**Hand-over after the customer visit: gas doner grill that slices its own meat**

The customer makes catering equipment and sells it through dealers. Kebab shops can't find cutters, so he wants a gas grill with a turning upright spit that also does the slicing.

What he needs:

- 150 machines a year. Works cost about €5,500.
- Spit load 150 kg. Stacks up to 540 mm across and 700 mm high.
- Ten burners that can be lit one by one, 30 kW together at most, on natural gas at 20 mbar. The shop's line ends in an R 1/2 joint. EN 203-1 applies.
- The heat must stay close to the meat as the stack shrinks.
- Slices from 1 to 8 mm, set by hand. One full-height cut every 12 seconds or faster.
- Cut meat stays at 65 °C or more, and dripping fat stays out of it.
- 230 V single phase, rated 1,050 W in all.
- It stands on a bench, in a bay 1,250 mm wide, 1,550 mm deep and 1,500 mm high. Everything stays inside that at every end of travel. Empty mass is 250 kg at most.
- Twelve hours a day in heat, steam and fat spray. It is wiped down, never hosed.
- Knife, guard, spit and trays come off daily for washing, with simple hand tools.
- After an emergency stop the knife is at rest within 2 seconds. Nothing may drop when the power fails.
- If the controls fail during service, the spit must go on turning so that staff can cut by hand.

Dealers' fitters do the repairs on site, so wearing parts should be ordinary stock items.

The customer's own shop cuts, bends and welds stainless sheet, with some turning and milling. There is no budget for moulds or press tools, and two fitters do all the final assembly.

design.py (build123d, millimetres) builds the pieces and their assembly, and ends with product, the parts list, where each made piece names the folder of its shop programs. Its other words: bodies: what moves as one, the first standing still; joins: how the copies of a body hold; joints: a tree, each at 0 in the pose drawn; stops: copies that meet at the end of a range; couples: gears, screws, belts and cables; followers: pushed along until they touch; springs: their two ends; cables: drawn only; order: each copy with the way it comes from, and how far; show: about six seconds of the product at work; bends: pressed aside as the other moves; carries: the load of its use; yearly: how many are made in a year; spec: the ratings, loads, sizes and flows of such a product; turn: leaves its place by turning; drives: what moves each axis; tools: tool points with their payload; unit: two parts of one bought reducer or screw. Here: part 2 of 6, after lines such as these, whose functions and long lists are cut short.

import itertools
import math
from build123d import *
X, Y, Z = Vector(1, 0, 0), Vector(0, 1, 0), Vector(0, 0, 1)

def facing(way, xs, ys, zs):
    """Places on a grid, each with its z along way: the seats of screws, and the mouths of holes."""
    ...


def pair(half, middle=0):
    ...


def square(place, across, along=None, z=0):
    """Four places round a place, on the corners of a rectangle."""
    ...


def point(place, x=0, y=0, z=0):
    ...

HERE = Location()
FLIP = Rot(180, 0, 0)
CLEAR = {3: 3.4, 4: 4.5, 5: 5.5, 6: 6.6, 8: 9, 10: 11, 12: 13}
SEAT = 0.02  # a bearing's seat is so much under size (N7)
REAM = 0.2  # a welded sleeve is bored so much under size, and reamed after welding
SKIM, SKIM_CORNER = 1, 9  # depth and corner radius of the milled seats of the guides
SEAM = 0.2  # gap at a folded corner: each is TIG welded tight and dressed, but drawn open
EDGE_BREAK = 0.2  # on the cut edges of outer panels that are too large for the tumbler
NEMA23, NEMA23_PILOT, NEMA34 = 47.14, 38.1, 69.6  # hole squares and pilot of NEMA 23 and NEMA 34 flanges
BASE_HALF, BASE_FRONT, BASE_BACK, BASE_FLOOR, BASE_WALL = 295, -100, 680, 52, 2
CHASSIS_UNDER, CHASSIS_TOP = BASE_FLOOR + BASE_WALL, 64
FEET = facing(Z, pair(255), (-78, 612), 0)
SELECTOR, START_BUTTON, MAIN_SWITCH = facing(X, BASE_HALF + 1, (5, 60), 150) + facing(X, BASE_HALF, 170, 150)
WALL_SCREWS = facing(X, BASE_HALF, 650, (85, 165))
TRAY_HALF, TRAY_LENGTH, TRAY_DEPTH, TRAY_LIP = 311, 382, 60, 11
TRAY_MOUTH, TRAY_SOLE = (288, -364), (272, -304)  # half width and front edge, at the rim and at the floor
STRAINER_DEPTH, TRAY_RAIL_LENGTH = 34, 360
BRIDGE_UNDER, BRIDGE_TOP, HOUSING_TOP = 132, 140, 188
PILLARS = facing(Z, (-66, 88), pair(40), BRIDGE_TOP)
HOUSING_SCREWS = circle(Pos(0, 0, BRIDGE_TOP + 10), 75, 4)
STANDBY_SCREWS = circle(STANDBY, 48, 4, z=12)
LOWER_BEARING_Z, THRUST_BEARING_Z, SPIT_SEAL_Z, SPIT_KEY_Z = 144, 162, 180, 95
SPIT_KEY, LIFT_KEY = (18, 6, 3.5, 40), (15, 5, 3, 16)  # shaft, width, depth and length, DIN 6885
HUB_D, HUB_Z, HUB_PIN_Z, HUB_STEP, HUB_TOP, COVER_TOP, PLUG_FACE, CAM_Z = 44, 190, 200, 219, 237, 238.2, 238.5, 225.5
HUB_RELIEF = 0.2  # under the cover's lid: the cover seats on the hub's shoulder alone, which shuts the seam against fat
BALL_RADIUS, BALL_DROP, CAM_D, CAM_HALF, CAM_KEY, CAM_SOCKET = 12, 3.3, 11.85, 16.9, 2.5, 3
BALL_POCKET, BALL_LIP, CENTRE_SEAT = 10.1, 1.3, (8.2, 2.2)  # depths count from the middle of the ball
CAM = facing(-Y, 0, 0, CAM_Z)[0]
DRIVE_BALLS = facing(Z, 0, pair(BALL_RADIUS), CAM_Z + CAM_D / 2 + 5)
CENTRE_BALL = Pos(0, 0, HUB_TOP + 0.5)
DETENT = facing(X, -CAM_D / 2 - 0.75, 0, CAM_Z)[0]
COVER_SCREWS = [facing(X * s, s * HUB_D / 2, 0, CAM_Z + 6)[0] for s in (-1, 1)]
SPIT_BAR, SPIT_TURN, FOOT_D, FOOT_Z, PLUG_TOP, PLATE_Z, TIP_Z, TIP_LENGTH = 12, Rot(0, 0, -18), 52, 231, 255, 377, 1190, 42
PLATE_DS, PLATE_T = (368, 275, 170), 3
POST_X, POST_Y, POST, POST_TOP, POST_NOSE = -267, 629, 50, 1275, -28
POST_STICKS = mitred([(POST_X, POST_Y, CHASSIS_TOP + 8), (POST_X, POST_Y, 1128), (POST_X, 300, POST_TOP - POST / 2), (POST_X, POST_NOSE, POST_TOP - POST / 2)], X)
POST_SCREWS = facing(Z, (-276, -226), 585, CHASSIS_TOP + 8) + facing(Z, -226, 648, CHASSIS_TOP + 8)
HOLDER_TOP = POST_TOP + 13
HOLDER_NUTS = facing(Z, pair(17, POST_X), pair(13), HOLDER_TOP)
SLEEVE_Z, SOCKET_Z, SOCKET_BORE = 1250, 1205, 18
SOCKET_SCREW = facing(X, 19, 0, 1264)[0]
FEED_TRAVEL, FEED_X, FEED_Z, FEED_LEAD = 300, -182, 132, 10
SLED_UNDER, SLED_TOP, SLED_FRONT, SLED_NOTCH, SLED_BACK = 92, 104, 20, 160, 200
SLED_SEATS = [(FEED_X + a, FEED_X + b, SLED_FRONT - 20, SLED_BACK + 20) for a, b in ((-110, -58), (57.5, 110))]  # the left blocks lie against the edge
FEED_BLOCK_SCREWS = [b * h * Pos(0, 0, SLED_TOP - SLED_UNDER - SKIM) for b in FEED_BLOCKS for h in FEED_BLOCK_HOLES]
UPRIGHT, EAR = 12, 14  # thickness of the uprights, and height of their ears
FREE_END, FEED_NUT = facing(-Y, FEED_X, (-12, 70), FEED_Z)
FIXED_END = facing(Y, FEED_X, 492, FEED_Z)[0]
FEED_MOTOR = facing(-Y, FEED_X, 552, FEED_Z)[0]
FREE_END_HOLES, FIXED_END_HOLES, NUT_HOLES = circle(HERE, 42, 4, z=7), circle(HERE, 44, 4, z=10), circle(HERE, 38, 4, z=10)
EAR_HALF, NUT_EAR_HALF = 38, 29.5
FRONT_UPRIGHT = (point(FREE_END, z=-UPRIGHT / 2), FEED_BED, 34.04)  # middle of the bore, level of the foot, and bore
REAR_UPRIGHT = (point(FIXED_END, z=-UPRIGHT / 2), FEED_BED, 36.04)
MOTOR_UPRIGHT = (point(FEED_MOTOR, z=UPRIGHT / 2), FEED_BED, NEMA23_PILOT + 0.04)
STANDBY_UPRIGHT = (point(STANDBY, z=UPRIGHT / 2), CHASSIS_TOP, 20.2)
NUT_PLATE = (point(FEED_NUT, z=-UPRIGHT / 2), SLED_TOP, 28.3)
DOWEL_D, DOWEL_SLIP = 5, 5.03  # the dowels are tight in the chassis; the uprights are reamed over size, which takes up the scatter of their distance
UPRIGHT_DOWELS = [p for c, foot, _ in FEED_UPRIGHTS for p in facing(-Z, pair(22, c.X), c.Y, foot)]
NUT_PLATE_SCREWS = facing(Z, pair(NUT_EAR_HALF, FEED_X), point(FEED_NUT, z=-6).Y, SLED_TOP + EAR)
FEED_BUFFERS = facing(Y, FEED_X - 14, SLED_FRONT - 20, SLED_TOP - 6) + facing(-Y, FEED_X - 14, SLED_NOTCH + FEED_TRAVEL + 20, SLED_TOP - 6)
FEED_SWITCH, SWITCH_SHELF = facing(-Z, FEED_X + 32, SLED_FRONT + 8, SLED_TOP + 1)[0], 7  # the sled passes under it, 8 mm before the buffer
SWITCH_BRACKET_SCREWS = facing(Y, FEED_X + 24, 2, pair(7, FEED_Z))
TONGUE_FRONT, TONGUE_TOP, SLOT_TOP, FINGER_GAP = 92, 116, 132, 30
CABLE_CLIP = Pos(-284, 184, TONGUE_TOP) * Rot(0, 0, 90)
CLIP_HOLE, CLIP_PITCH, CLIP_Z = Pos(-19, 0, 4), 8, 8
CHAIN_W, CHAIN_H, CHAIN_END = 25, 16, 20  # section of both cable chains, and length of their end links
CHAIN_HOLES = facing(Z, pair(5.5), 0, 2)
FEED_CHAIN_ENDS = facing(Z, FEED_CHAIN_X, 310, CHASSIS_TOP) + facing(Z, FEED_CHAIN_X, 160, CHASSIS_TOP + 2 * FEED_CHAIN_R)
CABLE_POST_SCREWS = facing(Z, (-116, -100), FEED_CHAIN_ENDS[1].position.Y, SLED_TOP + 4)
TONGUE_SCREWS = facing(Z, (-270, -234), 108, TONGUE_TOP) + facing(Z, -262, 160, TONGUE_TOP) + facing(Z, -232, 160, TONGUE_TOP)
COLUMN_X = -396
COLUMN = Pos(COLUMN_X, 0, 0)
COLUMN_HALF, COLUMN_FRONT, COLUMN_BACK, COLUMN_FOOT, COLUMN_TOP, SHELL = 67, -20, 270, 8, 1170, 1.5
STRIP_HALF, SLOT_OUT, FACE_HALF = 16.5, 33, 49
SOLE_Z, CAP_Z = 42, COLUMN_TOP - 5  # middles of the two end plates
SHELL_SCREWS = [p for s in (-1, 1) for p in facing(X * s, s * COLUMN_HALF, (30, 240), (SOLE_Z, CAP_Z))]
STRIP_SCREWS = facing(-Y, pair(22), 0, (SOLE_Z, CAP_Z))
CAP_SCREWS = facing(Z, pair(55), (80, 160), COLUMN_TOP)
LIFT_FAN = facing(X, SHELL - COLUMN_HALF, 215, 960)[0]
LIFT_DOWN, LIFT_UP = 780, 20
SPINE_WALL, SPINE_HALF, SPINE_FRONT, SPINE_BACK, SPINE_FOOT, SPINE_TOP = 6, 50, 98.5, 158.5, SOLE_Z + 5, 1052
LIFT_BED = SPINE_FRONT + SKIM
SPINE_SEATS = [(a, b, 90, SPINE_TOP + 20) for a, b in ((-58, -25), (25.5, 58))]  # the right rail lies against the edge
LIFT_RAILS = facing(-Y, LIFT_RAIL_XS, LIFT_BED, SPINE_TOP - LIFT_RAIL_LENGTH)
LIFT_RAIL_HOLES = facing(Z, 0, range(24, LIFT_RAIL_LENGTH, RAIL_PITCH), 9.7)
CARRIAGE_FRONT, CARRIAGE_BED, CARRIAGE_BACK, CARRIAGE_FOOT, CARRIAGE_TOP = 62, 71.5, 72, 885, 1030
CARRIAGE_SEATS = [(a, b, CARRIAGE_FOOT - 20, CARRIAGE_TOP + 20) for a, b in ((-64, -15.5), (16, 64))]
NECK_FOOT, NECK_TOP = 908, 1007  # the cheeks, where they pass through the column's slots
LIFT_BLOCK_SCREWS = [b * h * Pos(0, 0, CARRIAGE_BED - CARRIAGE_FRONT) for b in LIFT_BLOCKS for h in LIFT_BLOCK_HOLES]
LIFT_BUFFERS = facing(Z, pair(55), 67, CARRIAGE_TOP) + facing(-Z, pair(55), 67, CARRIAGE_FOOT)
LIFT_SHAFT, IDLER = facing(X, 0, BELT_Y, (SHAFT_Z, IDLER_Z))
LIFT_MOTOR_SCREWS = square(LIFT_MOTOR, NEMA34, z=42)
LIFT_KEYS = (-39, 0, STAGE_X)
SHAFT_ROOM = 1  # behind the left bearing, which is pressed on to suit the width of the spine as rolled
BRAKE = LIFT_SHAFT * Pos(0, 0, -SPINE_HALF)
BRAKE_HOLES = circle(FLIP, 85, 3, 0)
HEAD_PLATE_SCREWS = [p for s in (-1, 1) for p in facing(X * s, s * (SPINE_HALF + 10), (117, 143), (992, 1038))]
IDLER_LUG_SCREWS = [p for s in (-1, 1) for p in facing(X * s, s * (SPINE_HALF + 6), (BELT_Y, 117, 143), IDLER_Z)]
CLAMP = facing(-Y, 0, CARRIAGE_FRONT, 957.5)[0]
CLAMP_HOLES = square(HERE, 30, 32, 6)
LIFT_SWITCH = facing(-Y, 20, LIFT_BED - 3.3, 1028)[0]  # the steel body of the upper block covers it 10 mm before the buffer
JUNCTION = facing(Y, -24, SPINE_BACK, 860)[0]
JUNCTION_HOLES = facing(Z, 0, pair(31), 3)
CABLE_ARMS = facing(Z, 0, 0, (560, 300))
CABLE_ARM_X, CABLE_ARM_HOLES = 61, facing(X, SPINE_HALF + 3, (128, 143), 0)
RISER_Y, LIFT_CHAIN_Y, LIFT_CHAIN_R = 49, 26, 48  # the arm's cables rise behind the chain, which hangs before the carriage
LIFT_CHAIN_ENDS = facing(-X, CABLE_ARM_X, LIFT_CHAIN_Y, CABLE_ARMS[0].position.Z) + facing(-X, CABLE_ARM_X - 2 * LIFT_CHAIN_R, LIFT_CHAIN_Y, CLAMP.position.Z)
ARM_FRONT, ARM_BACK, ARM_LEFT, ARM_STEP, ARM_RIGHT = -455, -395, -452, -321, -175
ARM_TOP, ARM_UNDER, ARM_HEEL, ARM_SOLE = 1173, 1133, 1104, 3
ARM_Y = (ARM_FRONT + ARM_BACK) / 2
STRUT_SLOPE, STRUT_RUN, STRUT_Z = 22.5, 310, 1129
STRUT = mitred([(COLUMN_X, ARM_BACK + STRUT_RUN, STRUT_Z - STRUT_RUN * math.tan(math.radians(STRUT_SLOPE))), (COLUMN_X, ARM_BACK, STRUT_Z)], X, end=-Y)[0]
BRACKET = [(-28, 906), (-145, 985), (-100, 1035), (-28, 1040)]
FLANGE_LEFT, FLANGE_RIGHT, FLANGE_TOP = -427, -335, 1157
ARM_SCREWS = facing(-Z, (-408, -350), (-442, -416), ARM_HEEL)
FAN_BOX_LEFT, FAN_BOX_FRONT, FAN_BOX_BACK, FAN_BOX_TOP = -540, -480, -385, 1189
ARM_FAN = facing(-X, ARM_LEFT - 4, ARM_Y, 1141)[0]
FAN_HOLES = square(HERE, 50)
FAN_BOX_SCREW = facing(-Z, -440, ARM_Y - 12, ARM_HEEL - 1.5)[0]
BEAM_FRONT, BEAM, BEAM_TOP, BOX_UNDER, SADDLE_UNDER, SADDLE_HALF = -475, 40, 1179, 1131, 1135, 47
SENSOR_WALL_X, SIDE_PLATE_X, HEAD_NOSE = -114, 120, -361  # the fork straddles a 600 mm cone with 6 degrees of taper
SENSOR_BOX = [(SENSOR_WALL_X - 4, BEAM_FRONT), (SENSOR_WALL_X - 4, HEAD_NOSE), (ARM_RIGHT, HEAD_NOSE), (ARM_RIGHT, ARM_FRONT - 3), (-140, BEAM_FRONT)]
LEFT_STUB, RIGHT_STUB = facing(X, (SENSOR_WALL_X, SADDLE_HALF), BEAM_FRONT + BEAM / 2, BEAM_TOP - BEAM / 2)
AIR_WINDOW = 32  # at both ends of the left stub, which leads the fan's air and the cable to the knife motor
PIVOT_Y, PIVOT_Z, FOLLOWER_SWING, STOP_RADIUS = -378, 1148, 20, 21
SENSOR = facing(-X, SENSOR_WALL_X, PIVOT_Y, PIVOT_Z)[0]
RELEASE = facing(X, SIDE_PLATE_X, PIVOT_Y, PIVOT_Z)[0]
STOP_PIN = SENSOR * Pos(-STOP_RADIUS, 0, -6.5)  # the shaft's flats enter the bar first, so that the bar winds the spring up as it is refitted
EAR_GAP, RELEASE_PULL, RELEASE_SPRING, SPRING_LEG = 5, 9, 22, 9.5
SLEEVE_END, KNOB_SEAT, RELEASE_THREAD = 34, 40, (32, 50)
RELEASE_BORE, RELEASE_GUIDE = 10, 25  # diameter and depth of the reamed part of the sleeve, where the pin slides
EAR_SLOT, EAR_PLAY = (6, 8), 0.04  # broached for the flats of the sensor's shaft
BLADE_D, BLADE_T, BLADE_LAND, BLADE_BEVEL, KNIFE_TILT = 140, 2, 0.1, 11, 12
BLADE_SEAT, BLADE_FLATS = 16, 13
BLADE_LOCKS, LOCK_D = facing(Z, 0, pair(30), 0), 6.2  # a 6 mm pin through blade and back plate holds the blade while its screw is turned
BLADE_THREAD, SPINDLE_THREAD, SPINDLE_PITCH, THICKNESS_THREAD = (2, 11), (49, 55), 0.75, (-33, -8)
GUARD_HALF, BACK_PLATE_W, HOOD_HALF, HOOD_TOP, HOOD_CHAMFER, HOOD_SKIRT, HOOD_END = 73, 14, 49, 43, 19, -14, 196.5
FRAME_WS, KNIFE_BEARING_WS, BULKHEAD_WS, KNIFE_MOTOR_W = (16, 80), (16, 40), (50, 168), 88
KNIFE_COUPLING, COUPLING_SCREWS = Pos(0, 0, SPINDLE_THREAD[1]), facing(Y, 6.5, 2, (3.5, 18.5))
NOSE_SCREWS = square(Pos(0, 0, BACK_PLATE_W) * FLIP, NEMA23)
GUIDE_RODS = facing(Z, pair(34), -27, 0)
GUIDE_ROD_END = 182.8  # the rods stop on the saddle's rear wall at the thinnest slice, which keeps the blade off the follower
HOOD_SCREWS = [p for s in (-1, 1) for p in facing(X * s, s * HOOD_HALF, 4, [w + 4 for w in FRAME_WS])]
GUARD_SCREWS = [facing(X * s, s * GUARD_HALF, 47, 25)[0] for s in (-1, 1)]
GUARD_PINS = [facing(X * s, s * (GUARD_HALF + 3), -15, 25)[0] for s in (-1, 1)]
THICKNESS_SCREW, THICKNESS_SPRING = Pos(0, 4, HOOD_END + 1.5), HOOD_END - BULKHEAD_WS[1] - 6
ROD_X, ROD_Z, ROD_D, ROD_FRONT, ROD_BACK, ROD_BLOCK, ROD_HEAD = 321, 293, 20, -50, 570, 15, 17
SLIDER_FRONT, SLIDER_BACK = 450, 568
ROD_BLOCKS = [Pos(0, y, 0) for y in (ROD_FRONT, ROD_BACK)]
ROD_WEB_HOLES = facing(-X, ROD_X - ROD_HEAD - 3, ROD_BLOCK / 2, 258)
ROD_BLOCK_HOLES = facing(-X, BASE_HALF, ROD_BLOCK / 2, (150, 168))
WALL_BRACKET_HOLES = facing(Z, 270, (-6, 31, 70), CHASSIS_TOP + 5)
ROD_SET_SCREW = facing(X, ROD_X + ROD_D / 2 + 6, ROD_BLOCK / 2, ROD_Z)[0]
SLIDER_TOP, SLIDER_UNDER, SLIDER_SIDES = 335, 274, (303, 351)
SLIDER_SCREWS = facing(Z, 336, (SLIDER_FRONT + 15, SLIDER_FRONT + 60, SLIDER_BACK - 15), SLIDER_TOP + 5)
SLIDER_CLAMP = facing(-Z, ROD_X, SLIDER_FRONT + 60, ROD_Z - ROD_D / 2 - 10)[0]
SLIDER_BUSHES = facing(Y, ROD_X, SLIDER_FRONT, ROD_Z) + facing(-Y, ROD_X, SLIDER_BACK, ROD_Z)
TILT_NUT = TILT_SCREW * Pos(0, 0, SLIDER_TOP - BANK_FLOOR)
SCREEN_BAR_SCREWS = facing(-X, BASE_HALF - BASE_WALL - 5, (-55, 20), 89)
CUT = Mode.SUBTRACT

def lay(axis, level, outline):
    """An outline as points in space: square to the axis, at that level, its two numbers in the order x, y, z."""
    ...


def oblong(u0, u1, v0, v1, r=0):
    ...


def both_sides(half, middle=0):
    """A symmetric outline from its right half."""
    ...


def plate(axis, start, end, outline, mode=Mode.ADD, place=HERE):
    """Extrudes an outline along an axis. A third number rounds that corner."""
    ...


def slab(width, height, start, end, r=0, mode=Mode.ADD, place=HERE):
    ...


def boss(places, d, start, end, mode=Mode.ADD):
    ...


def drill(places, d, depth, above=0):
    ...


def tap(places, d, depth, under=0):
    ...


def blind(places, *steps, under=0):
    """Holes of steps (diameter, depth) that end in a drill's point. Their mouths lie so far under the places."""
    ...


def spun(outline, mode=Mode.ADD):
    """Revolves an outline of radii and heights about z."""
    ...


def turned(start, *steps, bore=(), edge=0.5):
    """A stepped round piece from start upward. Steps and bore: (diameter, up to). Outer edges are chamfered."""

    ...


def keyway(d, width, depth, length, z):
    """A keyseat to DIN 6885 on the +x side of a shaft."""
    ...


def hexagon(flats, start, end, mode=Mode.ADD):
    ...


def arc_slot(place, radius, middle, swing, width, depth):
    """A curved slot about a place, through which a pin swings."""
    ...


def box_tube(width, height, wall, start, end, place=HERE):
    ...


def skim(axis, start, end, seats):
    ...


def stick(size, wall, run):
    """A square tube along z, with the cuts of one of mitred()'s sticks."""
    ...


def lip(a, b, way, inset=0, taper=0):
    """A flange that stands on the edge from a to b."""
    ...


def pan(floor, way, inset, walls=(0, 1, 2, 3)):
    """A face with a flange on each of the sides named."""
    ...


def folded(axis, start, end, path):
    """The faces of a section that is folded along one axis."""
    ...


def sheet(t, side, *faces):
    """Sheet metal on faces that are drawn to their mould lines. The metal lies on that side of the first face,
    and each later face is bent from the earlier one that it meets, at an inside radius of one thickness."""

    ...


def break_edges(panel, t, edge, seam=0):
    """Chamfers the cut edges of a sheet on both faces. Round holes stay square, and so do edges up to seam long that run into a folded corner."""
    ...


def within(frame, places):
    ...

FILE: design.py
def strainer(hand, edge):
    """Half of the tray's false floor: it lies on the tray's front wall and stands on a leg at the back."""
    slope = (TRAY_MOUTH[1] - TRAY_SOLE[1]) / (TRAY_DEPTH - 1)
    brim = TRAY_MOUTH[1] + math.hypot(1, slope) + slope
    path = [(-14, 1 - TRAY_DEPTH), (-14, -STRAINER_DEPTH), (brim - slope * STRAINER_DEPTH, -STRAINER_DEPTH), (brim, 0), (brim, 15)]
    width = TRAY_SOLE[0] - 3
    with BuildPart() as half:
        sheet(1, Y, *folded("x", hand * 0.3, hand * width, path))
        with BuildSketch(Plane.XZ.offset(-brim)):
            with BuildLine():
                ThreePointArc((hand * (width - 45), 15), (hand * (width - 20), 12.5), (hand * width, 6))
                Polyline((hand * width, 6), (hand * width, 17), (hand * (width - 45), 17), (hand * (width - 45), 15))
            make_face()
        extrude(amount=1.5, both=True, mode=CUT)
        with BuildSketch(Plane.XY.offset(-STRAINER_DEPTH)):  # drain slots at the low end
            with Locations((hand * width / 2, -315)), GridLocations(40, 0, 6, 1):
                SlotOverall(26, 3)
        extrude(amount=1, mode=CUT)
        break_edges(half, 1, edge)
    return half.part


def make_left_strainer(edge=EDGE_BREAK):
    return strainer(-1, edge)


def make_right_strainer(edge=EDGE_BREAK):
    return strainer(1, edge)


# ---------------------------------------------------------------- spit and its drive

def make_spit_bridge():
    with BuildPart() as bridge:
        plate("z", BRIDGE_UNDER, BRIDGE_TOP, oblong(-79, 101, -54, 54, 8))
        boss(HERE, 50.2, BRIDGE_UNDER, BRIDGE_TOP, CUT)
        drill(PILLARS, CLEAR[8], 10)
        drill(HOUSING_SCREWS, CLEAR[6], 20)
    return bridge.part


def make_bridge_pillar():
    with BuildPart() as pillar:
        turned(CHASSIS_TOP - BRIDGE_TOP, (18, BRIDGE_UNDER - BRIDGE_TOP), bore=[(9, BRIDGE_UNDER - BRIDGE_TOP)])
    return pillar.part


def make_spit_housing():
    with BuildPart() as housing:
        turned(BRIDGE_TOP - 6, (50, BRIDGE_TOP), (90, BRIDGE_TOP + 10), (60, HOUSING_TOP), bore=[(37, LOWER_BEARING_Z), (42 - SEAT, THRUST_BEARING_Z), (47 - SEAT, HOUSING_TOP)])
        drill(HOUSING_SCREWS, CLEAR[6], 10)
    return housing.part


def make_spit_shaft():
    with BuildPart() as shaft:
        turned(62, (17.98, BRIDGE_TOP), (20.01, LOWER_BEARING_Z + 12), (25.02, THRUST_BEARING_Z + 15), (32, HUB_Z), (19.98, HUB_Z + 19), edge=0.4)
        keyway(*SPIT_KEY, SPIT_KEY_Z)
        boss(facing(X, 0, 0, HUB_PIN_Z), 6, -11, 11, CUT)
    return shaft.part


def make_spit_hub():
    with BuildPart() as hub:
        turned(HUB_Z, (HUB_D, HUB_STEP), (35.95, HUB_TOP - HUB_RELIEF), bore=[(20, HUB_Z + 20), (0, HUB_TOP - HUB_RELIEF)])
        boss(facing(X, 0, 0, HUB_PIN_Z), 6, -23, 23, CUT)
        boss(CAM, 12, -19, 19, CUT)
        blind([p * Pos(0, 0, 1) for p in DRIVE_BALLS], (BALL_POCKET, 9.5))
        blind(CENTRE_BALL, CENTRE_SEAT)
        drill(DETENT, 4, 12, 2)
    return hub.part


def make_hub_cover():
    with BuildPart() as cover:
        turned(HUB_STEP, (HUB_D, COVER_TOP), bore=[(36, HUB_TOP), (7.95, COVER_TOP)], edge=0.2)
        blind([p * FLIP for p in DRIVE_BALLS], (BALL_POCKET, BALL_LIP))
        boss(DRIVE_BALLS, 9.7, 0, 3, CUT)  # narrower than the balls, which stay in when the spit is off
        drill(COVER_SCREWS, 4, 5)
        boss(CAM, 4.5, 17, 23, CUT)  # way in for the release key
    return cover.part


def make_release_cam():
    r = CAM_D / 2
    with BuildPart() as cam:
        turned(-CAM_HALF, (CAM_D, CAM_HALF), bore=[(0, CAM_HALF - CAM_SOCKET), (CAM_KEY, CAM_HALF)], edge=0)
        hexagon(CAM_KEY, CAM_HALF - CAM_SOCKET, CAM_HALF, CUT)
        for z in pair(BALL_RADIUS):  # the flats that let the drive balls down
            plate("y", -r, r, oblong(r - BALL_DROP, r + 1, z - 5, z + 5), CUT)
        blind(facing(-X, -r, 0, 0) + facing(Y, 0, r, 0), (2, 1.5))  # the detent's ball drops in here: driving, and free
    return cam.part


def make_foot_plug():
    """Stands with a cone on the centre ball. Its pockets meet the drive balls 25 degrees above their middles."""
    with BuildPart() as plug:
        turned(FOOT_Z, (FOOT_D, FOOT_Z + 14), (FOOT_D - 4.1, PLUG_TOP), bore=[(HUB_D + 0.4, PLUG_FACE), (0, PLUG_TOP)])
        blind(CENTRE_BALL * FLIP, CENTRE_SEAT)
        blind([p * FLIP for p in DRIVE_BALLS], (9.3, 4))
    return plug.part


def make_foot_tube():
    with BuildPart() as tube:
        turned(FOOT_Z + 14, (FOOT_D, PLATE_Z - 4), bore=[(FOOT_D - 4, PLATE_Z - 4)], edge=0)
    return tube.part


def make_foot_cap():
    with BuildPart() as cap:
        boss(HERE, FOOT_D, PLATE_Z - 4, PLATE_Z)
        slab(SPIT_BAR + 0.2, SPIT_BAR + 0.2, PLATE_Z - 4, PLATE_Z, mode=CUT)
    return cap.part


def make_spit_bar():
    with BuildPart() as bar:
        slab(SPIT_BAR, SPIT_BAR, PLUG_TOP, TIP_Z)
    return bar.part


def make_spit_tip():
    with BuildPart() as tip:
        spun([(0, 0), (5, 0), (5.91, 1), (5.91, 28), (1, TIP_LENGTH), (0, TIP_LENGTH)])
    return tip.part


def meat_plate(d, edge=0):
    with BuildPart() as disc:
        boss(HERE, d, 0, PLATE_T)
        plate("z", 0, PLATE_T, oblong(*pair(SPIT_BAR / 2 + 0.2), -SPIT_BAR / 2 - 0.2, d), CUT)
        if edge:
            chamfer(disc.edges().filter_by(Plane.XY), edge)
    return disc.part


def make_large_plate(edge=EDGE_BREAK):
    return meat_plate(PLATE_DS[0], edge)


def make_middle_plate():
    return meat_plate(PLATE_DS[1])


def make_small_plate():
    return meat_plate(PLATE_DS[2])


def tube_of(size, wall, run):
    with BuildPart() as tube:
        stick(size, wall, run)
    return tube.part


def make_post():
    return tube_of(POST, 3, POST_STICKS[0])


def make_post_slant():
    return tube_of(POST, 3, POST_STICKS[1])


def make_post_boom():
    return tube_of(POST, 3, POST_STICKS[2])


def make_post_foot():
    with BuildPart() as foot:
        plate("z", CHASSIS_TOP, CHASSIS_TOP + 8, oblong(POST_X - POST / 2, -213, 572, 661, 4))
        drill(POST_SCREWS, CLEAR[8], 8)
        boss(FEET[1], 13, CHASSIS_TOP, CHASSIS_TOP + 8, CUT)  # vents the post, and clears the levelling foot's stem
    return foot.part


def make_post_cap():
    with BuildPart() as cap:
        plate("y", POST_NOSE - 2, POST_NOSE, oblong(*pair(POST / 2, POST_X), POST_TOP - POST, POST_TOP, 4.5))
    return cap.part


def make_post_pad():
    with BuildPart() as pad:
        plate("z", POST_TOP, HOLDER_TOP - 3, oblong(*pair(30, POST_X), *pair(23.5), 3))
        drill(HOLDER_NUTS, 8, 14)
    return pad.part


def make_holder_arm(edge=EDGE_BREAK):
    flange = [(POST_X - 30, HOLDER_TOP), (-30, HOLDER_TOP), (-30, HOLDER_TOP - 14), (POST_X + 36, HOLDER_TOP - 19), (POST_X + 28, POST_TOP + 0.5), (POST_X - 30, POST_TOP + 0.5)]
    with BuildPart() as arm:
        sheet(3, -Z, lay("z", HOLDER_TOP, oblong(POST_X - 30, 30, *pair(30))),
              *(lay("y", y, flange) for y in pair(30)))
        drill(HOLDER_NUTS, CLEAR[8], 3)
        drill(Pos(0, 0, HOLDER_TOP), 26.2, 3)
        break_edges(arm, 3, edge, seam=20)
    return arm.part


def make_socket_sleeve(stock=0):
    with BuildPart() as sleeve:
        turned(SLEEVE_Z, (30, HOLDER_TOP - 3), (26, HOLDER_TOP + 20), bore=[(SOCKET_BORE - stock, HOLDER_TOP + 20)])
        drill(SOCKET_SCREW, 5, 12)
    return sleeve.part


def make_spit_socket():
    neck = HOLDER_TOP + 20 - SOCKET_Z
    floor = TIP_Z + TIP_LENGTH + 0.5 - SOCKET_Z  # keeps the spit down on its drive balls
    with BuildPart() as socket:
        spun([(7.4, 0), (8.5, 0), (8.97, 0.5), (8.97, neck), (10, neck), (10, neck + 16), (15, neck + 26), (15, neck + 31), (14, neck + 32), (0, neck + 32), (0, floor),
            (6.2, floor), (6.2, 15), (7, 15), (7, 0.4)])
    return socket.part


def make_socket_bush():
    with BuildPart() as bush:
        turned(0, (14.06, 15), bore=[(12.02, 15)], edge=0.3)
    return bush.part


# ---------------------------------------------------------------- feed

def upright(place, foot, bore, half=30, ear=EAR_HALF):
    """A plate on edge, with two ears that are screwed down. The place is the middle of its bore."""
    x, y, z = place
    plate("y", *pair(UPRIGHT / 2, y), both_sides([(ear + 7, foot), (ear + 7, foot + EAR), (half, foot + EAR), (half, z + half + 1, 4)], x))
    boss(facing(Y, x, y, z), bore, *pair(UPRIGHT / 2), CUT)
    drill(facing(Z, pair(ear, x), y, foot + EAR), CLEAR[6], EAR)


def make_front_upright():
    with BuildPart() as front:
        upright(*FRONT_UPRIGHT)
        blind(UPRIGHT_DOWELS, (DOWEL_SLIP, 8))
        drill([FREE_END * h for h in FREE_END_HOLES], 4, 20)
        drill(FEED_BUFFERS[0], 5, UPRIGHT)
        drill(SWITCH_BRACKET_SCREWS, 4, UPRIGHT + 2)
    return front.part


def make_rear_upright():
    with BuildPart() as rear:
        upright(*REAR_UPRIGHT)
        blind(UPRIGHT_DOWELS, (DOWEL_SLIP, 8))
        drill([FIXED_END * h for h in FIXED_END_HOLES], 4, 25)
        drill(FEED_BUFFERS[1], 5, UPRIGHT)
    return rear.part


def make_motor_upright():
    with BuildPart() as mount:
        upright(*MOTOR_UPRIGHT)
        blind(UPRIGHT_DOWELS, (DOWEL_SLIP, 8))
        drill(square(FEED_MOTOR, NEMA23), 4, 0, UPRIGHT)
    return mount.part


def make_standby_upright():
    with BuildPart() as mount:
        upright(*STANDBY_UPRIGHT)
        drill(STANDBY_SCREWS, CLEAR[4], UPRIGHT)
    return mount.part


def make_nut_plate():
    with BuildPart() as mount:
        upright(*NUT_PLATE, 22, NUT_EAR_HALF)
        drill([FEED_NUT * h for h in NUT_HOLES], 5, 25)
    return mount.part


def make_switch_bracket():
    x, y, shelf = point(FEED_SWITCH, z=-SWITCH_SHELF)
    with BuildPart() as bracket:
        sheet(2, Y, *folded("x", x - 15, x + 10, [(0, FEED_Z + 14), (0, shelf), (y + 10, shelf)]))
        drill(SWITCH_BRACKET_SCREWS, CLEAR[4], 2)
        drill(FEED_SWITCH, 8.3, 10)
    return bracket.part


def make_cable_post():
    """Carries the moving end of the feed's chain."""
    x, y, top = FEED_CHAIN_ENDS[1].position
    with BuildPart() as post:
        sheet(4, Z, *folded("y", *pair(10, y), [(x - 68, SLED_TOP), (x - 25, SLED_TOP), (x - 25, top - 4), (x + 14, top - 4)]))
        drill(CABLE_POST_SCREWS, CLEAR[4], 4)
        drill([FEED_CHAIN_ENDS[1] * h for h in CHAIN_HOLES], 4, 10)
    return post.part


def make_feed_sled():
    with BuildPart() as sled:
        plate("z", SLED_UNDER, SLED_TOP, both_sides([(105, SLED_FRONT, 5), (105, SLED_BACK, 5), (34, SLED_BACK, 5), (34, SLED_NOTCH, 5)], FEED_X))
        skim("z", SLED_UNDER, SLED_UNDER + SKIM, SLED_SEATS)
        drill(FEED_BLOCK_SCREWS, CLEAR[5], 12)
        drill(CABLE_POST_SCREWS, 4, 30)
        drill(NUT_PLATE_SCREWS, 6, 30)
        drill(TONGUE_SCREWS, 8, 30)
    return sled.part


# ---------------------------------------------------------------- column and lift

def make_spine():
    with BuildPart() as spine:
        box_tube(2 * SPINE_HALF, SPINE_BACK - SPINE_FRONT, SPINE_WALL, SPINE_FOOT, SPINE_TOP, Pos(0, (SPINE_FRONT + SPINE_BACK) / 2, 0))
        skim("y", SPINE_FRONT, LIFT_BED, SPINE_SEATS)
        drill([r * h for r in LIFT_RAILS for h in LIFT_RAIL_HOLES], 4, 16)
        drill(HEAD_PLATE_SCREWS + IDLER_LUG_SCREWS, 6, 17)
        drill(LIFT_SWITCH, 8, 10)
        drill([JUNCTION * h for h in JUNCTION_HOLES] + [a * h for a in CABLE_ARMS for h in CABLE_ARM_HOLES], 4, 10)
    return spine.part


def make_spine_foot():
    tip = FEED_X - 38 - COLUMN_X
    with BuildPart() as foot:
        plate("z", SLED_TOP, TONGUE_TOP, [(SPINE_HALF, SPINE_FRONT + 6), (64, SPINE_FRONT + 6), (76, TONGUE_FRONT), (tip, TONGUE_FRONT, 4), (tip, SLED_BACK, 4),
                                           (-42, SLED_BACK, 4), (-42, SPINE_BACK), (SPINE_HALF, SPINE_BACK, 1.5 * SPINE_WALL)])
        drill(COLUMN.inverse() * CABLE_CLIP * CLIP_HOLE, 4, 20)
        drill(within(COLUMN, TONGUE_SCREWS), CLEAR[8], 12)
        drill(within(COLUMN, FEED_BLOCK_SCREWS[4:8]), 11, 0, 12)
    return foot.part


def column_end(z):
    """The plate that the shells and the strip are screwed to."""
    half, back = COLUMN_HALF - SHELL, COLUMN_BACK - SHELL - 0.3
    plate("z", *pair(5, z), both_sides([(58, 3), (half, 16), (half, back, 4)]))
    tap([p for p in SHELL_SCREWS if p.position.Z == z], 4, 10, SHELL)
    tap([p for p in STRIP_SCREWS if p.position.Z == z], 4, 10, 3)


def make_column_sole():
    with BuildPart() as sole:
        column_end(SOLE_Z)
        for window in (oblong(-42, 42, 24, 86, 8), oblong(-36, 36, 114, 146, 8), oblong(-42, 42, 176, 250, 8)):
            plate("z", *pair(5, SOLE_Z), window, CUT)
    return sole.part


def make_column_cap():
    with BuildPart() as cap:
        column_end(CAP_Z)
        drill(CAP_SCREWS, CLEAR[5], 10)
    return cap.part


def column_shell(hand):
    path = [(SEAM, COLUMN_BACK), (COLUMN_HALF, COLUMN_BACK), (COLUMN_HALF, COLUMN_FRONT + 30), (FACE_HALF, COLUMN_FRONT), (SLOT_OUT, COLUMN_FRONT),
        (SLOT_OUT - 6, COLUMN_FRONT + 17)]
    sheet(SHELL, -Y, *folded("z", COLUMN_FOOT, COLUMN_TOP, [(hand * x, y) for x, y in path]))
    drill(SHELL_SCREWS, CLEAR[4], 2)


def make_left_shell(edge=EDGE_BREAK):
    with BuildPart() as shell:
        column_shell(-1)
        drill(LIFT_FAN, 56, 2)
        drill([LIFT_FAN * h for h in FAN_HOLES], CLEAR[4], 2)
        break_edges(shell, SHELL, edge)
    return shell.part

def make_right_shell(edge=EDGE_BREAK):
    with BuildPart() as shell:
        column_shell(1)
        plate("x", COLUMN_HALF - SHELL, COLUMN_HALF, oblong(TONGUE_FRONT - 2, SLED_BACK + 2, 0, SLOT_TOP, 2), CUT)  # open below, so that the shell lifts off
        break_edges(shell, SHELL, edge)
    return shell.part


def make_centre_strip(edge=EDGE_BREAK):
    with BuildPart() as strip:
        sheet(SHELL, -X, *folded("z", COLUMN_FOOT, COLUMN_TOP, both_sides([(STRIP_HALF, 10), (STRIP_HALF, COLUMN_FRONT)])))
        plate("x", *pair(STRIP_HALF), oblong(0, 10, CAP_Z - 12.2, COLUMN_TOP), CUT)
        # the foot hooks behind the lower tab
        plate("x", *pair(STRIP_HALF), [(0, COLUMN_FOOT), (10, COLUMN_FOOT), (10, SOLE_Z + 5.5), (3.2, SOLE_Z + 5.5), (3.2, SOLE_Z + 12.2), (0, SOLE_Z + 12.2)], CUT)
        break_edges(strip, SHELL, edge)
    return strip.part


def make_strip_tab():
    with BuildPart() as tab:
        plate("y", 0, 3, oblong(-29, 29, -5, 12, 2))
        drill(within(Pos(0, 0, SOLE_Z), STRIP_SCREWS), CLEAR[4], 3)
    return tab.part


def make_slot_hood():
    """Closes the top of the two slots, and lets the motor's air out downward."""
    nose, foot, knee, top = COLUMN_FRONT - 20, 1081, 1138, 1156
    front = lay("y", nose, oblong(*pair(SLOT_OUT + 6), foot, knee))
    with BuildPart() as hood:
        sheet(1, Y, front, lip(*front[2:], Vector(0, 20, top - knee), 1 + SEAM),
              *(lay("x", x, [(nose, foot), (nose, knee), (COLUMN_FRONT, top), (COLUMN_FRONT, foot)]) for x in pair(SLOT_OUT + 6)))
        plate("x", *pair(SLOT_OUT + 4.9), [(COLUMN_FRONT - 1.6, top + 0.4), (COLUMN_FRONT + 2, top - 3.6), (COLUMN_FRONT + 2, top + 2)], CUT)
    return hood.part


def head_plate(hand, back):
    """One of the two plates on top of the spine that carry the lift's countershaft."""
    under = CARRIAGE_TOP + 10 + LIFT_UP
    plate("x", hand * SPINE_HALF, hand * (SPINE_HALF + 10), [(40, under, 4), (104, under, 4), (104, 980, 4), (156, 980, 4), (156, under, 4), (back, under, 4),
        (back, CAP_Z - 5), (40, CAP_Z - 5)])
    boss(LIFT_SHAFT, 23, hand * SPINE_HALF, hand * (SPINE_HALF + 10), CUT)
    boss(LIFT_SHAFT, 28 - SEAT, hand * SPINE_HALF, hand * (SPINE_HALF + 8), CUT)  # 6001 bearing
    drill(HEAD_PLATE_SCREWS, CLEAR[6], 10)
    tap(CAP_SCREWS, 5, 12, 10)


def make_left_head_plate():
    with BuildPart() as cheek:
        head_plate(-1, 170)
        drill([BRAKE * h for h in BRAKE_HOLES], CLEAR[4], 0, 10)
    return cheek.part


def make_right_head_plate():
    with BuildPart() as cheek:
        head_plate(1, 265)
        drill(LIFT_MOTOR_SCREWS, 8.5, 10)  # the motor shifts in these holes to tension its belt
    return cheek.part


def make_motor_spacer():
    with BuildPart() as spacer:
        turned(-42, (14, -10), bore=[(6.5, -10)], edge=0.3)
    return spacer.part


def make_lift_shaft():
    with BuildPart() as shaft:
        turned(-SPINE_HALF - 8, (12.01, SHAFT_ROOM - SPINE_HALF), (14.98, SPINE_HALF), (12.01, SPINE_HALF + 8))
        for z in LIFT_KEYS:
            keyway(*LIFT_KEY, z)
    return shaft.part


def make_idler_axle():
    with BuildPart() as axle:
        turned(-SPINE_HALF, (16, -16), (12.01, 16), (11.5, SPINE_HALF))
        tap([Pos(0, 0, SPINE_HALF), Pos(0, 0, -SPINE_HALF) * FLIP], 6, 12)
    return axle.part


def make_idler_lug():
    with BuildPart() as lug:
        plate("x", SPINE_HALF, SPINE_HALF + 6, oblong(58, 156, SPINE_FOOT + 9, CARRIAGE_FOOT - 10 - LIFT_DOWN, 3))
        drill(IDLER_LUG_SCREWS[3], CLEAR[6], 6)
        for place in IDLER_LUG_SCREWS[4:]:  # slots to tension the belt
            slab(CLEAR[6], 14, -6, 0, 3, CUT, place)
    return lug.part


def make_cable_arm():  # the rising cables are tied to both, and the lift's chain hangs from the upper one
    with BuildPart() as arm:
        sheet(3, X, *folded("z", -10, 10, [(SPINE_HALF, 149), (SPINE_HALF, 116), (CABLE_ARM_X, 88), (CABLE_ARM_X, LIFT_CHAIN_Y - CHAIN_W / 2)]))
        boss(facing(X, CABLE_ARM_X, pair(7, RISER_Y), 0), 3.5, 0, 3, CUT)
        drill(within(CABLE_ARMS[0], [LIFT_CHAIN_ENDS[0] * h for h in CHAIN_HOLES]), 4, 7)
        drill(CABLE_ARM_HOLES, CLEAR[4], 3)
    return arm.part


def make_chain_lug():  # carries the moving end of the lift's chain
    x, y, z = LIFT_CHAIN_ENDS[1].position
    with BuildPart() as lug:
        plate("x", x, x + 4, oblong(y - CHAIN_W / 2, CARRIAGE_FRONT, *pair(12, z)))
        drill([LIFT_CHAIN_ENDS[1] * h for h in CHAIN_HOLES], 4, 8)
    return lug.part


def make_lift_carriage():
    with BuildPart() as carriage:
        plate("y", CARRIAGE_FRONT, CARRIAGE_BACK, oblong(-60, 60, CARRIAGE_FOOT, CARRIAGE_TOP))
        skim("y", CARRIAGE_BED, CARRIAGE_BACK, CARRIAGE_SEATS)
        drill(LIFT_BLOCK_SCREWS, CLEAR[4], 10)
        drill([CLAMP * h for h in CLAMP_HOLES], 4, 20)
        tap(LIFT_BUFFERS, 4, 8)
    return carriage.part


def make_belt_clamp():
    with BuildPart() as clamp:
        plate("z", 0, 6, both_sides([(15, -33, 2), (15, -24, 2), (19, -20, 2), (19, 20, 2), (15, 24, 2), (15, 33, 2)]))  # six teeth of each end of the belt
        drill(CLAMP_HOLES, CLEAR[4], 6)
    return clamp.part


def make_lift_cheek():
    with BuildPart() as cheek:
        plate("x", -2.5, 2.5, [(-21, NECK_FOOT, 10), (CARRIAGE_FRONT, NECK_FOOT), (CARRIAGE_FRONT, NECK_TOP), (-69, NECK_TOP, 5), (-105, 1025, 5),
            (-138, 1000, 3), (-138, 987, 3)])
        for z in {p.position.Z for p in LIFT_BLOCK_SCREWS if NECK_FOOT < p.position.Z < NECK_TOP}:  # room for the blocks' screws and their key
            plate("x", -3, 3, oblong(CARRIAGE_FRONT - 32, CARRIAGE_FRONT + 10, *pair(7, z), 6), CUT)
        boss(facing(X, 0, -45, NECK_TOP - 9), 5.5, -3, 3, CUT)  # for the cables' tie
    return cheek.part


def make_bracket_cover():
    belly = folded("x", -25, 25, BRACKET[:2])[0]
    with BuildPart() as cover:
        sheet(2, Z, belly, lip(belly[1], belly[2], Z * 14, taper=4))
    return cover.part


def make_bracket_side():
    with BuildPart() as side:
        plate("x", -1, 1, BRACKET)
    return side.part


def make_strut():
    return tube_of(40, 2, STRUT)


def make_strut_plate():
    with BuildPart() as end:
        plate("y", ARM_BACK - 6, ARM_BACK, oblong(FLANGE_LEFT, FLANGE_RIGHT, ARM_HEEL + ARM_SOLE, FLANGE_TOP))
        slab(30, 22, -6, 0, 6, CUT, facing(Y, COLUMN_X, ARM_BACK, STRUT_Z + 7)[0])
    return end.part


def make_strut_flange():
    with BuildPart() as flange:
        plate("z", ARM_HEEL + ARM_SOLE, ARM_HEEL + ARM_SOLE + 10, oblong(FLANGE_LEFT, FLANGE_RIGHT, ARM_FRONT + 4, ARM_BACK - 6))
        drill(ARM_SCREWS, 6, ARM_SOLE + 10)
    return flange.part


# ---------------------------------------------------------------- arm and head

def make_arm():
    cheek = [(ARM_LEFT, ARM_TOP), (ARM_RIGHT, ARM_TOP), (ARM_RIGHT, ARM_UNDER), (ARM_STEP, ARM_UNDER), (ARM_STEP, ARM_HEEL), (ARM_LEFT, ARM_HEEL)]
    with BuildPart() as arm:
        sheet(2, -Z, lay("z", ARM_TOP, oblong(ARM_LEFT, ARM_RIGHT, ARM_FRONT, ARM_BACK)), lay("y", ARM_FRONT, cheek), lay("y", ARM_BACK, cheek))
        plate("y", ARM_BACK - 2, ARM_BACK, oblong(FLANGE_LEFT - 0.5, FLANGE_RIGHT + 0.5, ARM_HEEL, FLANGE_TOP + 0.5), CUT)
    return arm.part


def make_arm_sole():
    with BuildPart() as sole:
        sheet(ARM_SOLE, Z, *folded("y", ARM_FRONT + 2, ARM_BACK - 2, [(ARM_LEFT, ARM_HEEL), (ARM_STEP, ARM_HEEL), (ARM_STEP, ARM_UNDER), (ARM_RIGHT, ARM_UNDER)]))
        drill(ARM_SCREWS, CLEAR[6], ARM_SOLE)
        drill(FAN_BOX_SCREW, CLEAR[5], 5)
    return sole.part


def make_fan_plate():
    with BuildPart() as end:
        plate("x", ARM_LEFT - 4, ARM_LEFT, oblong(FAN_BOX_FRONT + 1.8, FAN_BOX_BACK - 1.8, ARM_HEEL, FAN_BOX_TOP - 1.8, 3))
        drill(ARM_FAN, 54, 4)
        drill([ARM_FAN * h for h in FAN_HOLES], 4, 4)
    return end.part


def make_fan_box():
    end = lay("x", FAN_BOX_LEFT, oblong(FAN_BOX_FRONT, FAN_BOX_BACK, ARM_HEEL - 1.5 - SEAM, FAN_BOX_TOP))
    with BuildPart() as box:
        sheet(1.5, X, *pan(end, X * (ARM_LEFT - FAN_BOX_LEFT), 1.5 + SEAM, (1, 2, 3)))
        plate("x", FAN_BOX_LEFT, FAN_BOX_LEFT + 1.5, oblong(FAN_BOX_FRONT + 10, FAN_BOX_FRONT + 40, ARM_HEEL - 10, ARM_HEEL + 5, 3))
        with BuildSketch(Plane.XZ.offset(-FAN_BOX_BACK)):  # air inlet
            with Locations((FAN_BOX_LEFT + 28, 1146)), GridLocations(9, 0, 5, 1):
                SlotOverall(60, 5, rotation=90)
        extrude(amount=2, mode=CUT)
    return box.part


def make_fan_box_floor():
    with BuildPart() as floor:
        plate("z", ARM_HEEL - 1.5, ARM_HEEL, oblong(FAN_BOX_LEFT + 1.5, ARM_LEFT + 22, FAN_BOX_FRONT, FAN_BOX_BACK))
        drill(FAN_BOX_SCREW, CLEAR[5], 2)
    return floor.part


def make_sensor_box():
    top = lay("z", BEAM_TOP, SENSOR_BOX)
    with BuildPart() as box:
        sheet(1.5, -Z, *pan(top, Z * (BOX_UNDER + 1.5 - BEAM_TOP), 1.5 + SEAM, (1, 2, 3, 4)))
        slab(50, 28, -2, 0, 5, CUT, facing(-X, ARM_RIGHT, ARM_Y, 1153)[0])
    return box.part


def make_sensor_floor():
    with BuildPart() as floor:
        plate("z", BOX_UNDER, BOX_UNDER + 1.5, SENSOR_BOX)
    return floor.part


def make_sensor_wall():
    with BuildPart() as wall:
        plate("x", SENSOR_WALL_X - 4, SENSOR_WALL_X, oblong(BEAM_FRONT, HEAD_NOSE, BOX_UNDER, BEAM_TOP, 2))
        drill(SENSOR, 25, 0, 4)
        slab(AIR_WINDOW, AIR_WINDOW, -4, 0, 5, CUT, LEFT_STUB)
        boss(STOP_PIN, 4, 0, 12, CUT)
    return wall.part


def make_left_stub():
    with BuildPart() as stub:
        box_tube(BEAM, BEAM, 2, 0, -SADDLE_HALF - SENSOR_WALL_X)
    return stub.part


def make_right_stub():
    with BuildPart() as stub:
        box_tube(BEAM, BEAM, 2, 0, SIDE_PLATE_X - SADDLE_HALF)
    return stub.part


def make_side_plate():
    with BuildPart() as side:
        plate("x", SIDE_PLATE_X, SIDE_PLATE_X + 4, oblong(BEAM_FRONT, HEAD_NOSE, SADDLE_UNDER, BEAM_TOP, 3))
        drill(RELEASE, 13.1, 0, 4)
    return side.part


def make_side_deflector():
    """Leans back like the blade, clear of a cone that widens above the cut."""
    rear, foot, top, tip = -430, BEAM_TOP - 14, 1257, HEAD_NOSE - 20
    blade = lay("x", SIDE_PLATE_X, [(rear, foot), (HEAD_NOSE, foot), (tip, top), (tip - 27, top), (rear, BEAM_TOP + 4)])
    with BuildPart() as deflector:
        sheet(1.5, -X, blade, lip(blade[2], blade[3], Vector(-15, 0, 6)))
    return deflector.part


def make_saddle():
    rear, front = -568, -425
    floor = lay("z", SADDLE_UNDER, oblong(*pair(SADDLE_HALF), rear, front))
    wall = [(rear + 2 + SEAM, SADDLE_UNDER), (front, SADDLE_UNDER), (front, 1198), (rear + 2 + SEAM, 1168)]
    with BuildPart() as saddle:
        sheet(2, Z, floor, lay("x", -SADDLE_HALF, wall), lay("x", SADDLE_HALF, wall), lip(*floor[:2], Z * 31, 2 + SEAM), lip(*floor[2:], Z * 31, 2 + SEAM))
        slab(AIR_WINDOW, AIR_WINDOW, 0, -SENSOR_WALL_X, 5, CUT, LEFT_STUB)
        with BuildSketch(Plane.XY.offset(SADDLE_UNDER)):  # the air leaves here, behind the motor
            with Locations((0, rear + 22)), GridLocations(0, 9, 1, 3):
                SlotOverall(70, 5)
        extrude(amount=2, mode=CUT)
    return saddle.part


def make_front_bulkhead(stock=0):  # fills the hood beside the spindle housing, and so turns the air toward the motor
    with BuildPart() as bulkhead:
        plate("z", 0, 6, both_sides(hood_outline(HOOD_HALF - SADDLE_HALF + 2, -39)))
        boss(HERE, 46, 0, 6, CUT)
        plate("z", 0, 6, oblong(-23, 23, 0, HOOD_TOP), CUT)
        boss(GUIDE_RODS, 10 - stock, 0, 6, CUT)  # reamed in line with the rear bulkhead
    return bulkhead.part


def make_rear_bulkhead(stock=0):
    with BuildPart() as bulkhead:
        plate("z", 0, 6, both_sides([(SADDLE_HALF - 2, -39), (SADDLE_HALF - 2, -13), (10, 14, 4)]))
        boss(GUIDE_RODS, 10 - stock, 0, 6, CUT)
        drill(THICKNESS_SCREW, 6, 200)
    return bulkhead.part


def make_guide_bush():
    with BuildPart() as bush:
        turned(0, (10.05, 6), bore=[(8.02, 6)], edge=0.3)
    return bush.part


def make_guide_rod():
    with BuildPart() as rod:
        boss(HERE, 7.94, BACK_PLATE_W + 2, GUIDE_ROD_END)  # 5/16 inch ground bar
        tap(Pos(0, 0, BACK_PLATE_W + 2) * FLIP, 4, 10)
    return rod.part


def make_back_plate():
    with BuildPart() as back:
        sheet(2, Z, lay("z", BACK_PLATE_W, oblong(*pair(GUARD_HALF - 1.5), -40, 71)),
              *(lay("x", x, oblong(*tab, BACK_PLATE_W, BACK_PLATE_W + 18)) for x in pair(GUARD_HALF - 1.5) for tab in ((-40, -4), (12, 58))))
        boss(HERE, NEMA23_PILOT + 0.1, 0, 20, CUT)
        boss(BLADE_LOCKS[1], LOCK_D, 0, 20, CUT)
        drill(NOSE_SCREWS, CLEAR[4], 2)
        boss(GUIDE_RODS, CLEAR[4], 0, 20, CUT)
        drill(GUARD_SCREWS, CLEAR[5], 4)
        drill(GUARD_PINS, 4, 7)
    return back.part


def hood_outline(inset, foot):
    half, top, corner = HOOD_HALF - inset, HOOD_TOP - inset, HOOD_CHAMFER
    return [(half, foot), (half, top - corner), (half - corner, top)]


def make_hood_frame():
    with BuildPart() as frame:
        plate("z", 0, 8, both_sides([(28.5, -29, 3), (28.5, -6, 3), (HOOD_HALF - 1.5, -6), (HOOD_HALF - 1.5, 21), (28, HOOD_TOP - 2.5)]))
        boss(HERE, NEMA23_PILOT + 0.4, 0, 8, CUT)
        boss(BLADE_LOCKS[1], LOCK_D, 0, 8, CUT)
        boss(square(HERE, NEMA23), CLEAR[4], 0, 8, CUT)
        tap(within(Pos(0, 0, FRAME_WS[0]), HOOD_SCREWS[::2]), 4, 10, 1.5)
    return frame.part


def make_spindle_housing():
    (front, rear), (first, second) = FRAME_WS, KNIFE_BEARING_WS
    with BuildPart() as housing:
        turned(6, (38, front + 8), (76, 36), (44, 68), (76, rear), (38, rear + 5), bore=[(28 - SEAT, first + 8), (24, second), (28 - SEAT, rear + 5)])
        boss(square(HERE, NEMA23), 4, 0, 90, CUT)
        boss([KNIFE_COUPLING * p for p in COUPLING_SCREWS], 7, 0, 40, CUT)  # the key reaches the coupling's screws through these
    return housing.part


def make_knife_spindle():
    with BuildPart() as spindle:
        turned(0.2, (BLADE_SEAT - 0.1, BLADE_T), (28, 5), (16, KNIFE_BEARING_WS[0]), (12.01, SPINDLE_THREAD[0] - 2), (8.8, SPINDLE_THREAD[0]), (10, SPINDLE_THREAD[1]), (8, 66), edge=0.3)
        tap(Pos(0, 0, 0.2) * FLIP, 8, 13)
        for s in (-1, 1):
            plate("z", 0, BLADE_T, oblong(s * (BLADE_FLATS - 0.1) / 2, s * 9, -8, 8), CUT)
    return spindle.part


def make_bearing_spacer():  # the spindle's nut clamps the inner rings against it, and not through the balls
    with BuildPart() as spacer:
        turned(KNIFE_BEARING_WS[0] + 8, (16, KNIFE_BEARING_WS[1]), bore=[(12.1, KNIFE_BEARING_WS[1])], edge=0.3)
    return spacer.part


def make_blade():
    rim = BLADE_D / 2
    with BuildPart() as blade:
        spun([(0, 0), (rim, 0), (rim, BLADE_LAND), (rim - (BLADE_T - BLADE_LAND) / math.tan(math.radians(BLADE_BEVEL)), BLADE_T), (0, BLADE_T)])
        with BuildSketch():
            Circle(BLADE_SEAT / 2 + 0.05)
            Rectangle(BLADE_FLATS + 0.1, 20, mode=Mode.INTERSECT)
        extrude(amount=BLADE_T, mode=CUT)
        boss(BLADE_LOCKS, LOCK_D, 0, BLADE_T, CUT)
    return blade.part


def make_blade_screw():
    with BuildPart() as screw:
        turned(-3.7, (20, 0), (6.2, BLADE_THREAD[0]), (8, BLADE_THREAD[1]), edge=0.3)
        for s in (-1, 1):  # flats for a 17 mm spanner
            plate("z", -4, 0, oblong(s * 8.5, s * 11, -8, 8), CUT)
    return screw.part


def make_knife_hood():
    with BuildPart() as hood:
        sheet(1.5, -X, *folded("z", BACK_PLATE_W + 2, HOOD_END, both_sides(hood_outline(0, HOOD_SKIRT))))
        drill(HOOD_SCREWS, CLEAR[4], 2)
    return hood.part


def make_hood_end():
    with BuildPart() as end:
        plate("z", HOOD_END, HOOD_END + 1.5, both_sides([(*p, r) for p, r in zip(hood_outline(0, HOOD_SKIRT), (0, 3, 3))]))
        drill(THICKNESS_SCREW, 6.3, 2)
        drill([THICKNESS_SCREW * Pos(u, -6) for u in pair(17)], 6.5, 2)  # the cooling air leaves here
    return end.part


def make_thickness_screw():
    with BuildPart() as screw:
        turned(THICKNESS_THREAD[0], (6, -2.45), (5, -1.7), (6, 0), (10, 4), (20, 10), edge=0.4)
    return screw.part


def make_thickness_spring():  # takes up the screw's play, and keeps it from shaking round
    with BuildPart() as spring:
        turned(0, (14, THICKNESS_SPRING), bore=[(11.6, THICKNESS_SPRING)], edge=0)
    return spring.part


def make_blade_guard():
    face = lay("z", -6, oblong(*pair(GUARD_HALF), -10, 74))
    chin = lip(*face[:2], Vector(0, -22, 3.5), 4)  # leans in toward the blade, and so stays 6 degrees clear of the cut face
    cheek = [(-35, -6), (72.3, -6), (72.3, 20), (58, 33), (-24, 33), (-35, 18)]
    with BuildPart() as guard:
        sheet(1.5, Z, face, chin, lip(*face[2:], Z * 27, 1.5 + SEAM), *(lay("x", x, cheek) for x in pair(GUARD_HALF)))
        for place, width in ((GUARD_SCREWS[0], CLEAR[5]), (GUARD_PINS[0], 4.3)):  # open slots: the guard pulls off toward the spit
            _, v, w = place.position
            plate("x", *pair(GUARD_HALF), oblong(*pair(width / 2, v), w - width / 2, 40, 2), CUT)
    return guard.part


def make_splash_shield(edge=EDGE_BREAK):
    y, top, knee, left, right, back = BEAM_FRONT - 1.3, BEAM_TOP + 1, 1104, -126, 118, BEAM_FRONT + BEAM + 1.3
    face = lay("y", y, [(left, knee), (right, knee), (right, top), (51, top), (51, 1160), (76, 1160), (76, 1135), (53, 1135), (53, 1125),
                        (-58, 1125), (-58, 1135), (-86, 1135), (-86, 1160), (-60, 1160), (-60, top), (-140, top)])
    skirt = lip(face[0], face[1], Vector(0, 14, -55))
    inward = X.cross(skirt[3] - skirt[0]).normalized()
    down = (skirt[3] - skirt[0]).normalized()
    hooks = [lip(face[k], face[k + 1], Y * (back - y)) for k in (2, 14)]
    left_way, right_way = inward * 85 - X * 18, inward * 85
    with BuildPart() as shield:
        sheet(1, Y, face, skirt, *hooks, lip(*hooks[0][2:], Z * -8), lip((-82, back, top), (-60, back, top), Z * -8),
              [skirt[0] + down * 2, skirt[3], skirt[3] + left_way * 0.7 + down * 14, skirt[3] + left_way - down * 18, skirt[0] + left_way + down * 2],
              [skirt[1] + down * 2, skirt[2], skirt[2] + right_way * 0.7 + down * 14, skirt[2] + right_way - down * 18, skirt[1] + right_way + down * 2])
        fillet(shield.edges().filter_by(Axis.Y).filter_by_position(Axis.Z, knee + 15, top - 15), 3)
        break_edges(shield, 1, edge, seam=20)
    return shield.part


def make_follower_bar():
    with BuildPart() as bar:
        plate("y", PIVOT_Y - 4, PIVOT_Y, oblong(SENSOR_WALL_X + 8, SIDE_PLATE_X - EAR_GAP - 4, PIVOT_Z - 21, PIVOT_Z - 1))
    return bar.part


def make_left_ear():
    with BuildPart() as ear:
        plate("z", -8, -4, [(0, 21, 2), (-8, 21, 2), (-28, 13, 5), (-28, -13, 5), (7, -9, 6), (7, 6, 5)])
        slab(*EAR_SLOT, -8, -4, mode=CUT)
        arc_slot(HERE, STOP_RADIUS, 180, FOLLOWER_SWING - math.degrees(0.25 / STOP_RADIUS), 4.5, 10)
    return ear.part


def make_right_ear():
    with BuildPart() as ear:
        plate("z", -EAR_GAP - 4, -EAR_GAP, [(0, -21, 2), (7, -6, 5), (7, 8, 6), (-9, 8, 6), (-9, -21, 2)])
        drill(HERE, 6, 10)
    return ear.part


def make_sensor_cartridge():
    with BuildPart() as cartridge:
        turned(-2, (29, 0), (25.07, 4), (24.6, 38), bore=[(16 - SEAT / 2, 3), (13.5, 9), (16 - SEAT / 2, 14), (21.1, 38)], edge=0.3)
        drill(Pos(SPRING_LEG, 0, 14), 1.85, 3)
    return cartridge.part


def make_sensor_shaft():
    with BuildPart() as shaft:
        turned(-8, (EAR_SLOT[1] - EAR_PLAY, -4), (10, -2), (8.005, 26), edge=0.3)
        for s in (-1, 1):
            plate("z", -8, -4, oblong(s * (EAR_SLOT[0] - EAR_PLAY) / 2, s * 5, -5, 5), CUT)
    return shaft.part


def make_magnet_collar():
    with BuildPart() as collar:
        turned(14, (10.4, 23), (20.6, 29), bore=[(7.96, 26.5), (6.1, 29)], edge=0.3)
        drill(Pos(-SPRING_LEG + 1, 0, 29), 1.85, 6)
    return collar.part


def make_release_sleeve(stock=0):
    with BuildPart() as sleeve:
        turned(0, (13, 4), (16, SLEEVE_END), bore=[(RELEASE_BORE - REAM, 31), (5.2, SLEEVE_END)], edge=0.3)
        boss(HERE, RELEASE_BORE - stock, 0, RELEASE_GUIDE, CUT)
    return sleeve.part


def make_release_spring():
    with BuildPart() as spring:
        turned(0, (9, RELEASE_SPRING), bore=[(7.4, RELEASE_SPRING)], edge=0)
    return spring.part


def make_release_pin():
    with BuildPart() as pin:
        turned(-EAR_GAP - 4, (5.94, 0.5 - EAR_GAP), (9.94, 9), (7, 31 - RELEASE_PULL), (5, RELEASE_THREAD[1]), edge=0.3)
    return pin.part


def make_release_collar():
    """Locked against the knob, it stops on the sleeve: the spring doesn't press the pin's shoulder on the follower."""
    with BuildPart() as collar:
        turned(SLEEVE_END, (10, KNOB_SEAT), bore=[(5, KNOB_SEAT)], edge=0.3)
    return collar.part


# ---------------------------------------------------------------- burner guides and carriage

def make_rod_block():
    (left, right), top = pair(ROD_HEAD, ROD_X), ROD_Z + ROD_HEAD
    with BuildPart() as block:
        plate("y", 0, ROD_BLOCK, [(BASE_HALF, 140), (ROD_X, 140, 3), (ROD_X, 233, 3), (right, 233, 3), (right, top, 16), (left, top, 16), (left, 205, 3), (BASE_HALF, 205)])
        boss(facing(Y, ROD_X, 0, ROD_Z), ROD_D, 0, ROD_BLOCK, CUT)
        tap(ROD_BLOCK_HOLES, 6, 12)
        tap(ROD_WEB_HOLES, 5, 10, 3)
        drill(ROD_SET_SCREW, 5, 8, 2)
    return block.part


def make_rod_web(edge=EDGE_BREAK):
    back = ROD_BACK + ROD_BLOCK
    with BuildPart() as web:
        plate("x", ROD_X - ROD_HEAD - 3, ROD_X - ROD_HEAD, [(ROD_FRONT, 210), (back, 232), (back, 270, 3), (ROD_FRONT, 270, 3)])
        drill([b * h for b in ROD_BLOCKS for h in ROD_WEB_HOLES], CLEAR[5], 3)
        break_edges(web, 3, edge)
    return web.part


def make_wall_bracket():  # takes the loads of a rod block and of the screen from the base's wall to the chassis
    wall = BASE_HALF - BASE_WALL
    with BuildPart() as bracket:
        sheet(5, Z, *folded("y", -16, 90, [(240, CHASSIS_TOP), (wall, CHASSIS_TOP), (wall, 178)]))
        drill(WALL_BRACKET_HOLES, CLEAR[6], 5)
        drill(ROD_BLOCK_HOLES + within(ROD_BLOCKS[0], SCREEN_BAR_SCREWS), CLEAR[6], 8, 8)
        drill(within(ROD_BLOCKS[0], [SELECTOR]), 40, 8)
        drill(within(ROD_BLOCKS[1], FEET[3:]), 14, 0, 80)
        drill(within(ROD_BLOCKS[1], WALL_SCREWS), 5, 8)
    return bracket.part


def make_slide_rod():
    with BuildPart() as rod:
        boss(HERE, ROD_D, 0, ROD_BACK + ROD_BLOCK - ROD_FRONT)
    return rod.part


def make_slide_block():
    with BuildPart() as block:
        plate("y", SLIDER_FRONT, SLIDER_BACK, oblong(*SLIDER_SIDES, SLIDER_UNDER, SLIDER_TOP))
        boss(SLIDER_BUSHES[0], 25, 0, SLIDER_BACK - SLIDER_FRONT, CUT)
        tap(SLIDER_SCREWS, 6, 13, 5)
        drill(SLIDER_CLAMP, 5, 10)
        drill(TILT_NUT, 12, SLIDER_TOP - SLIDER_UNDER)
    return block.part
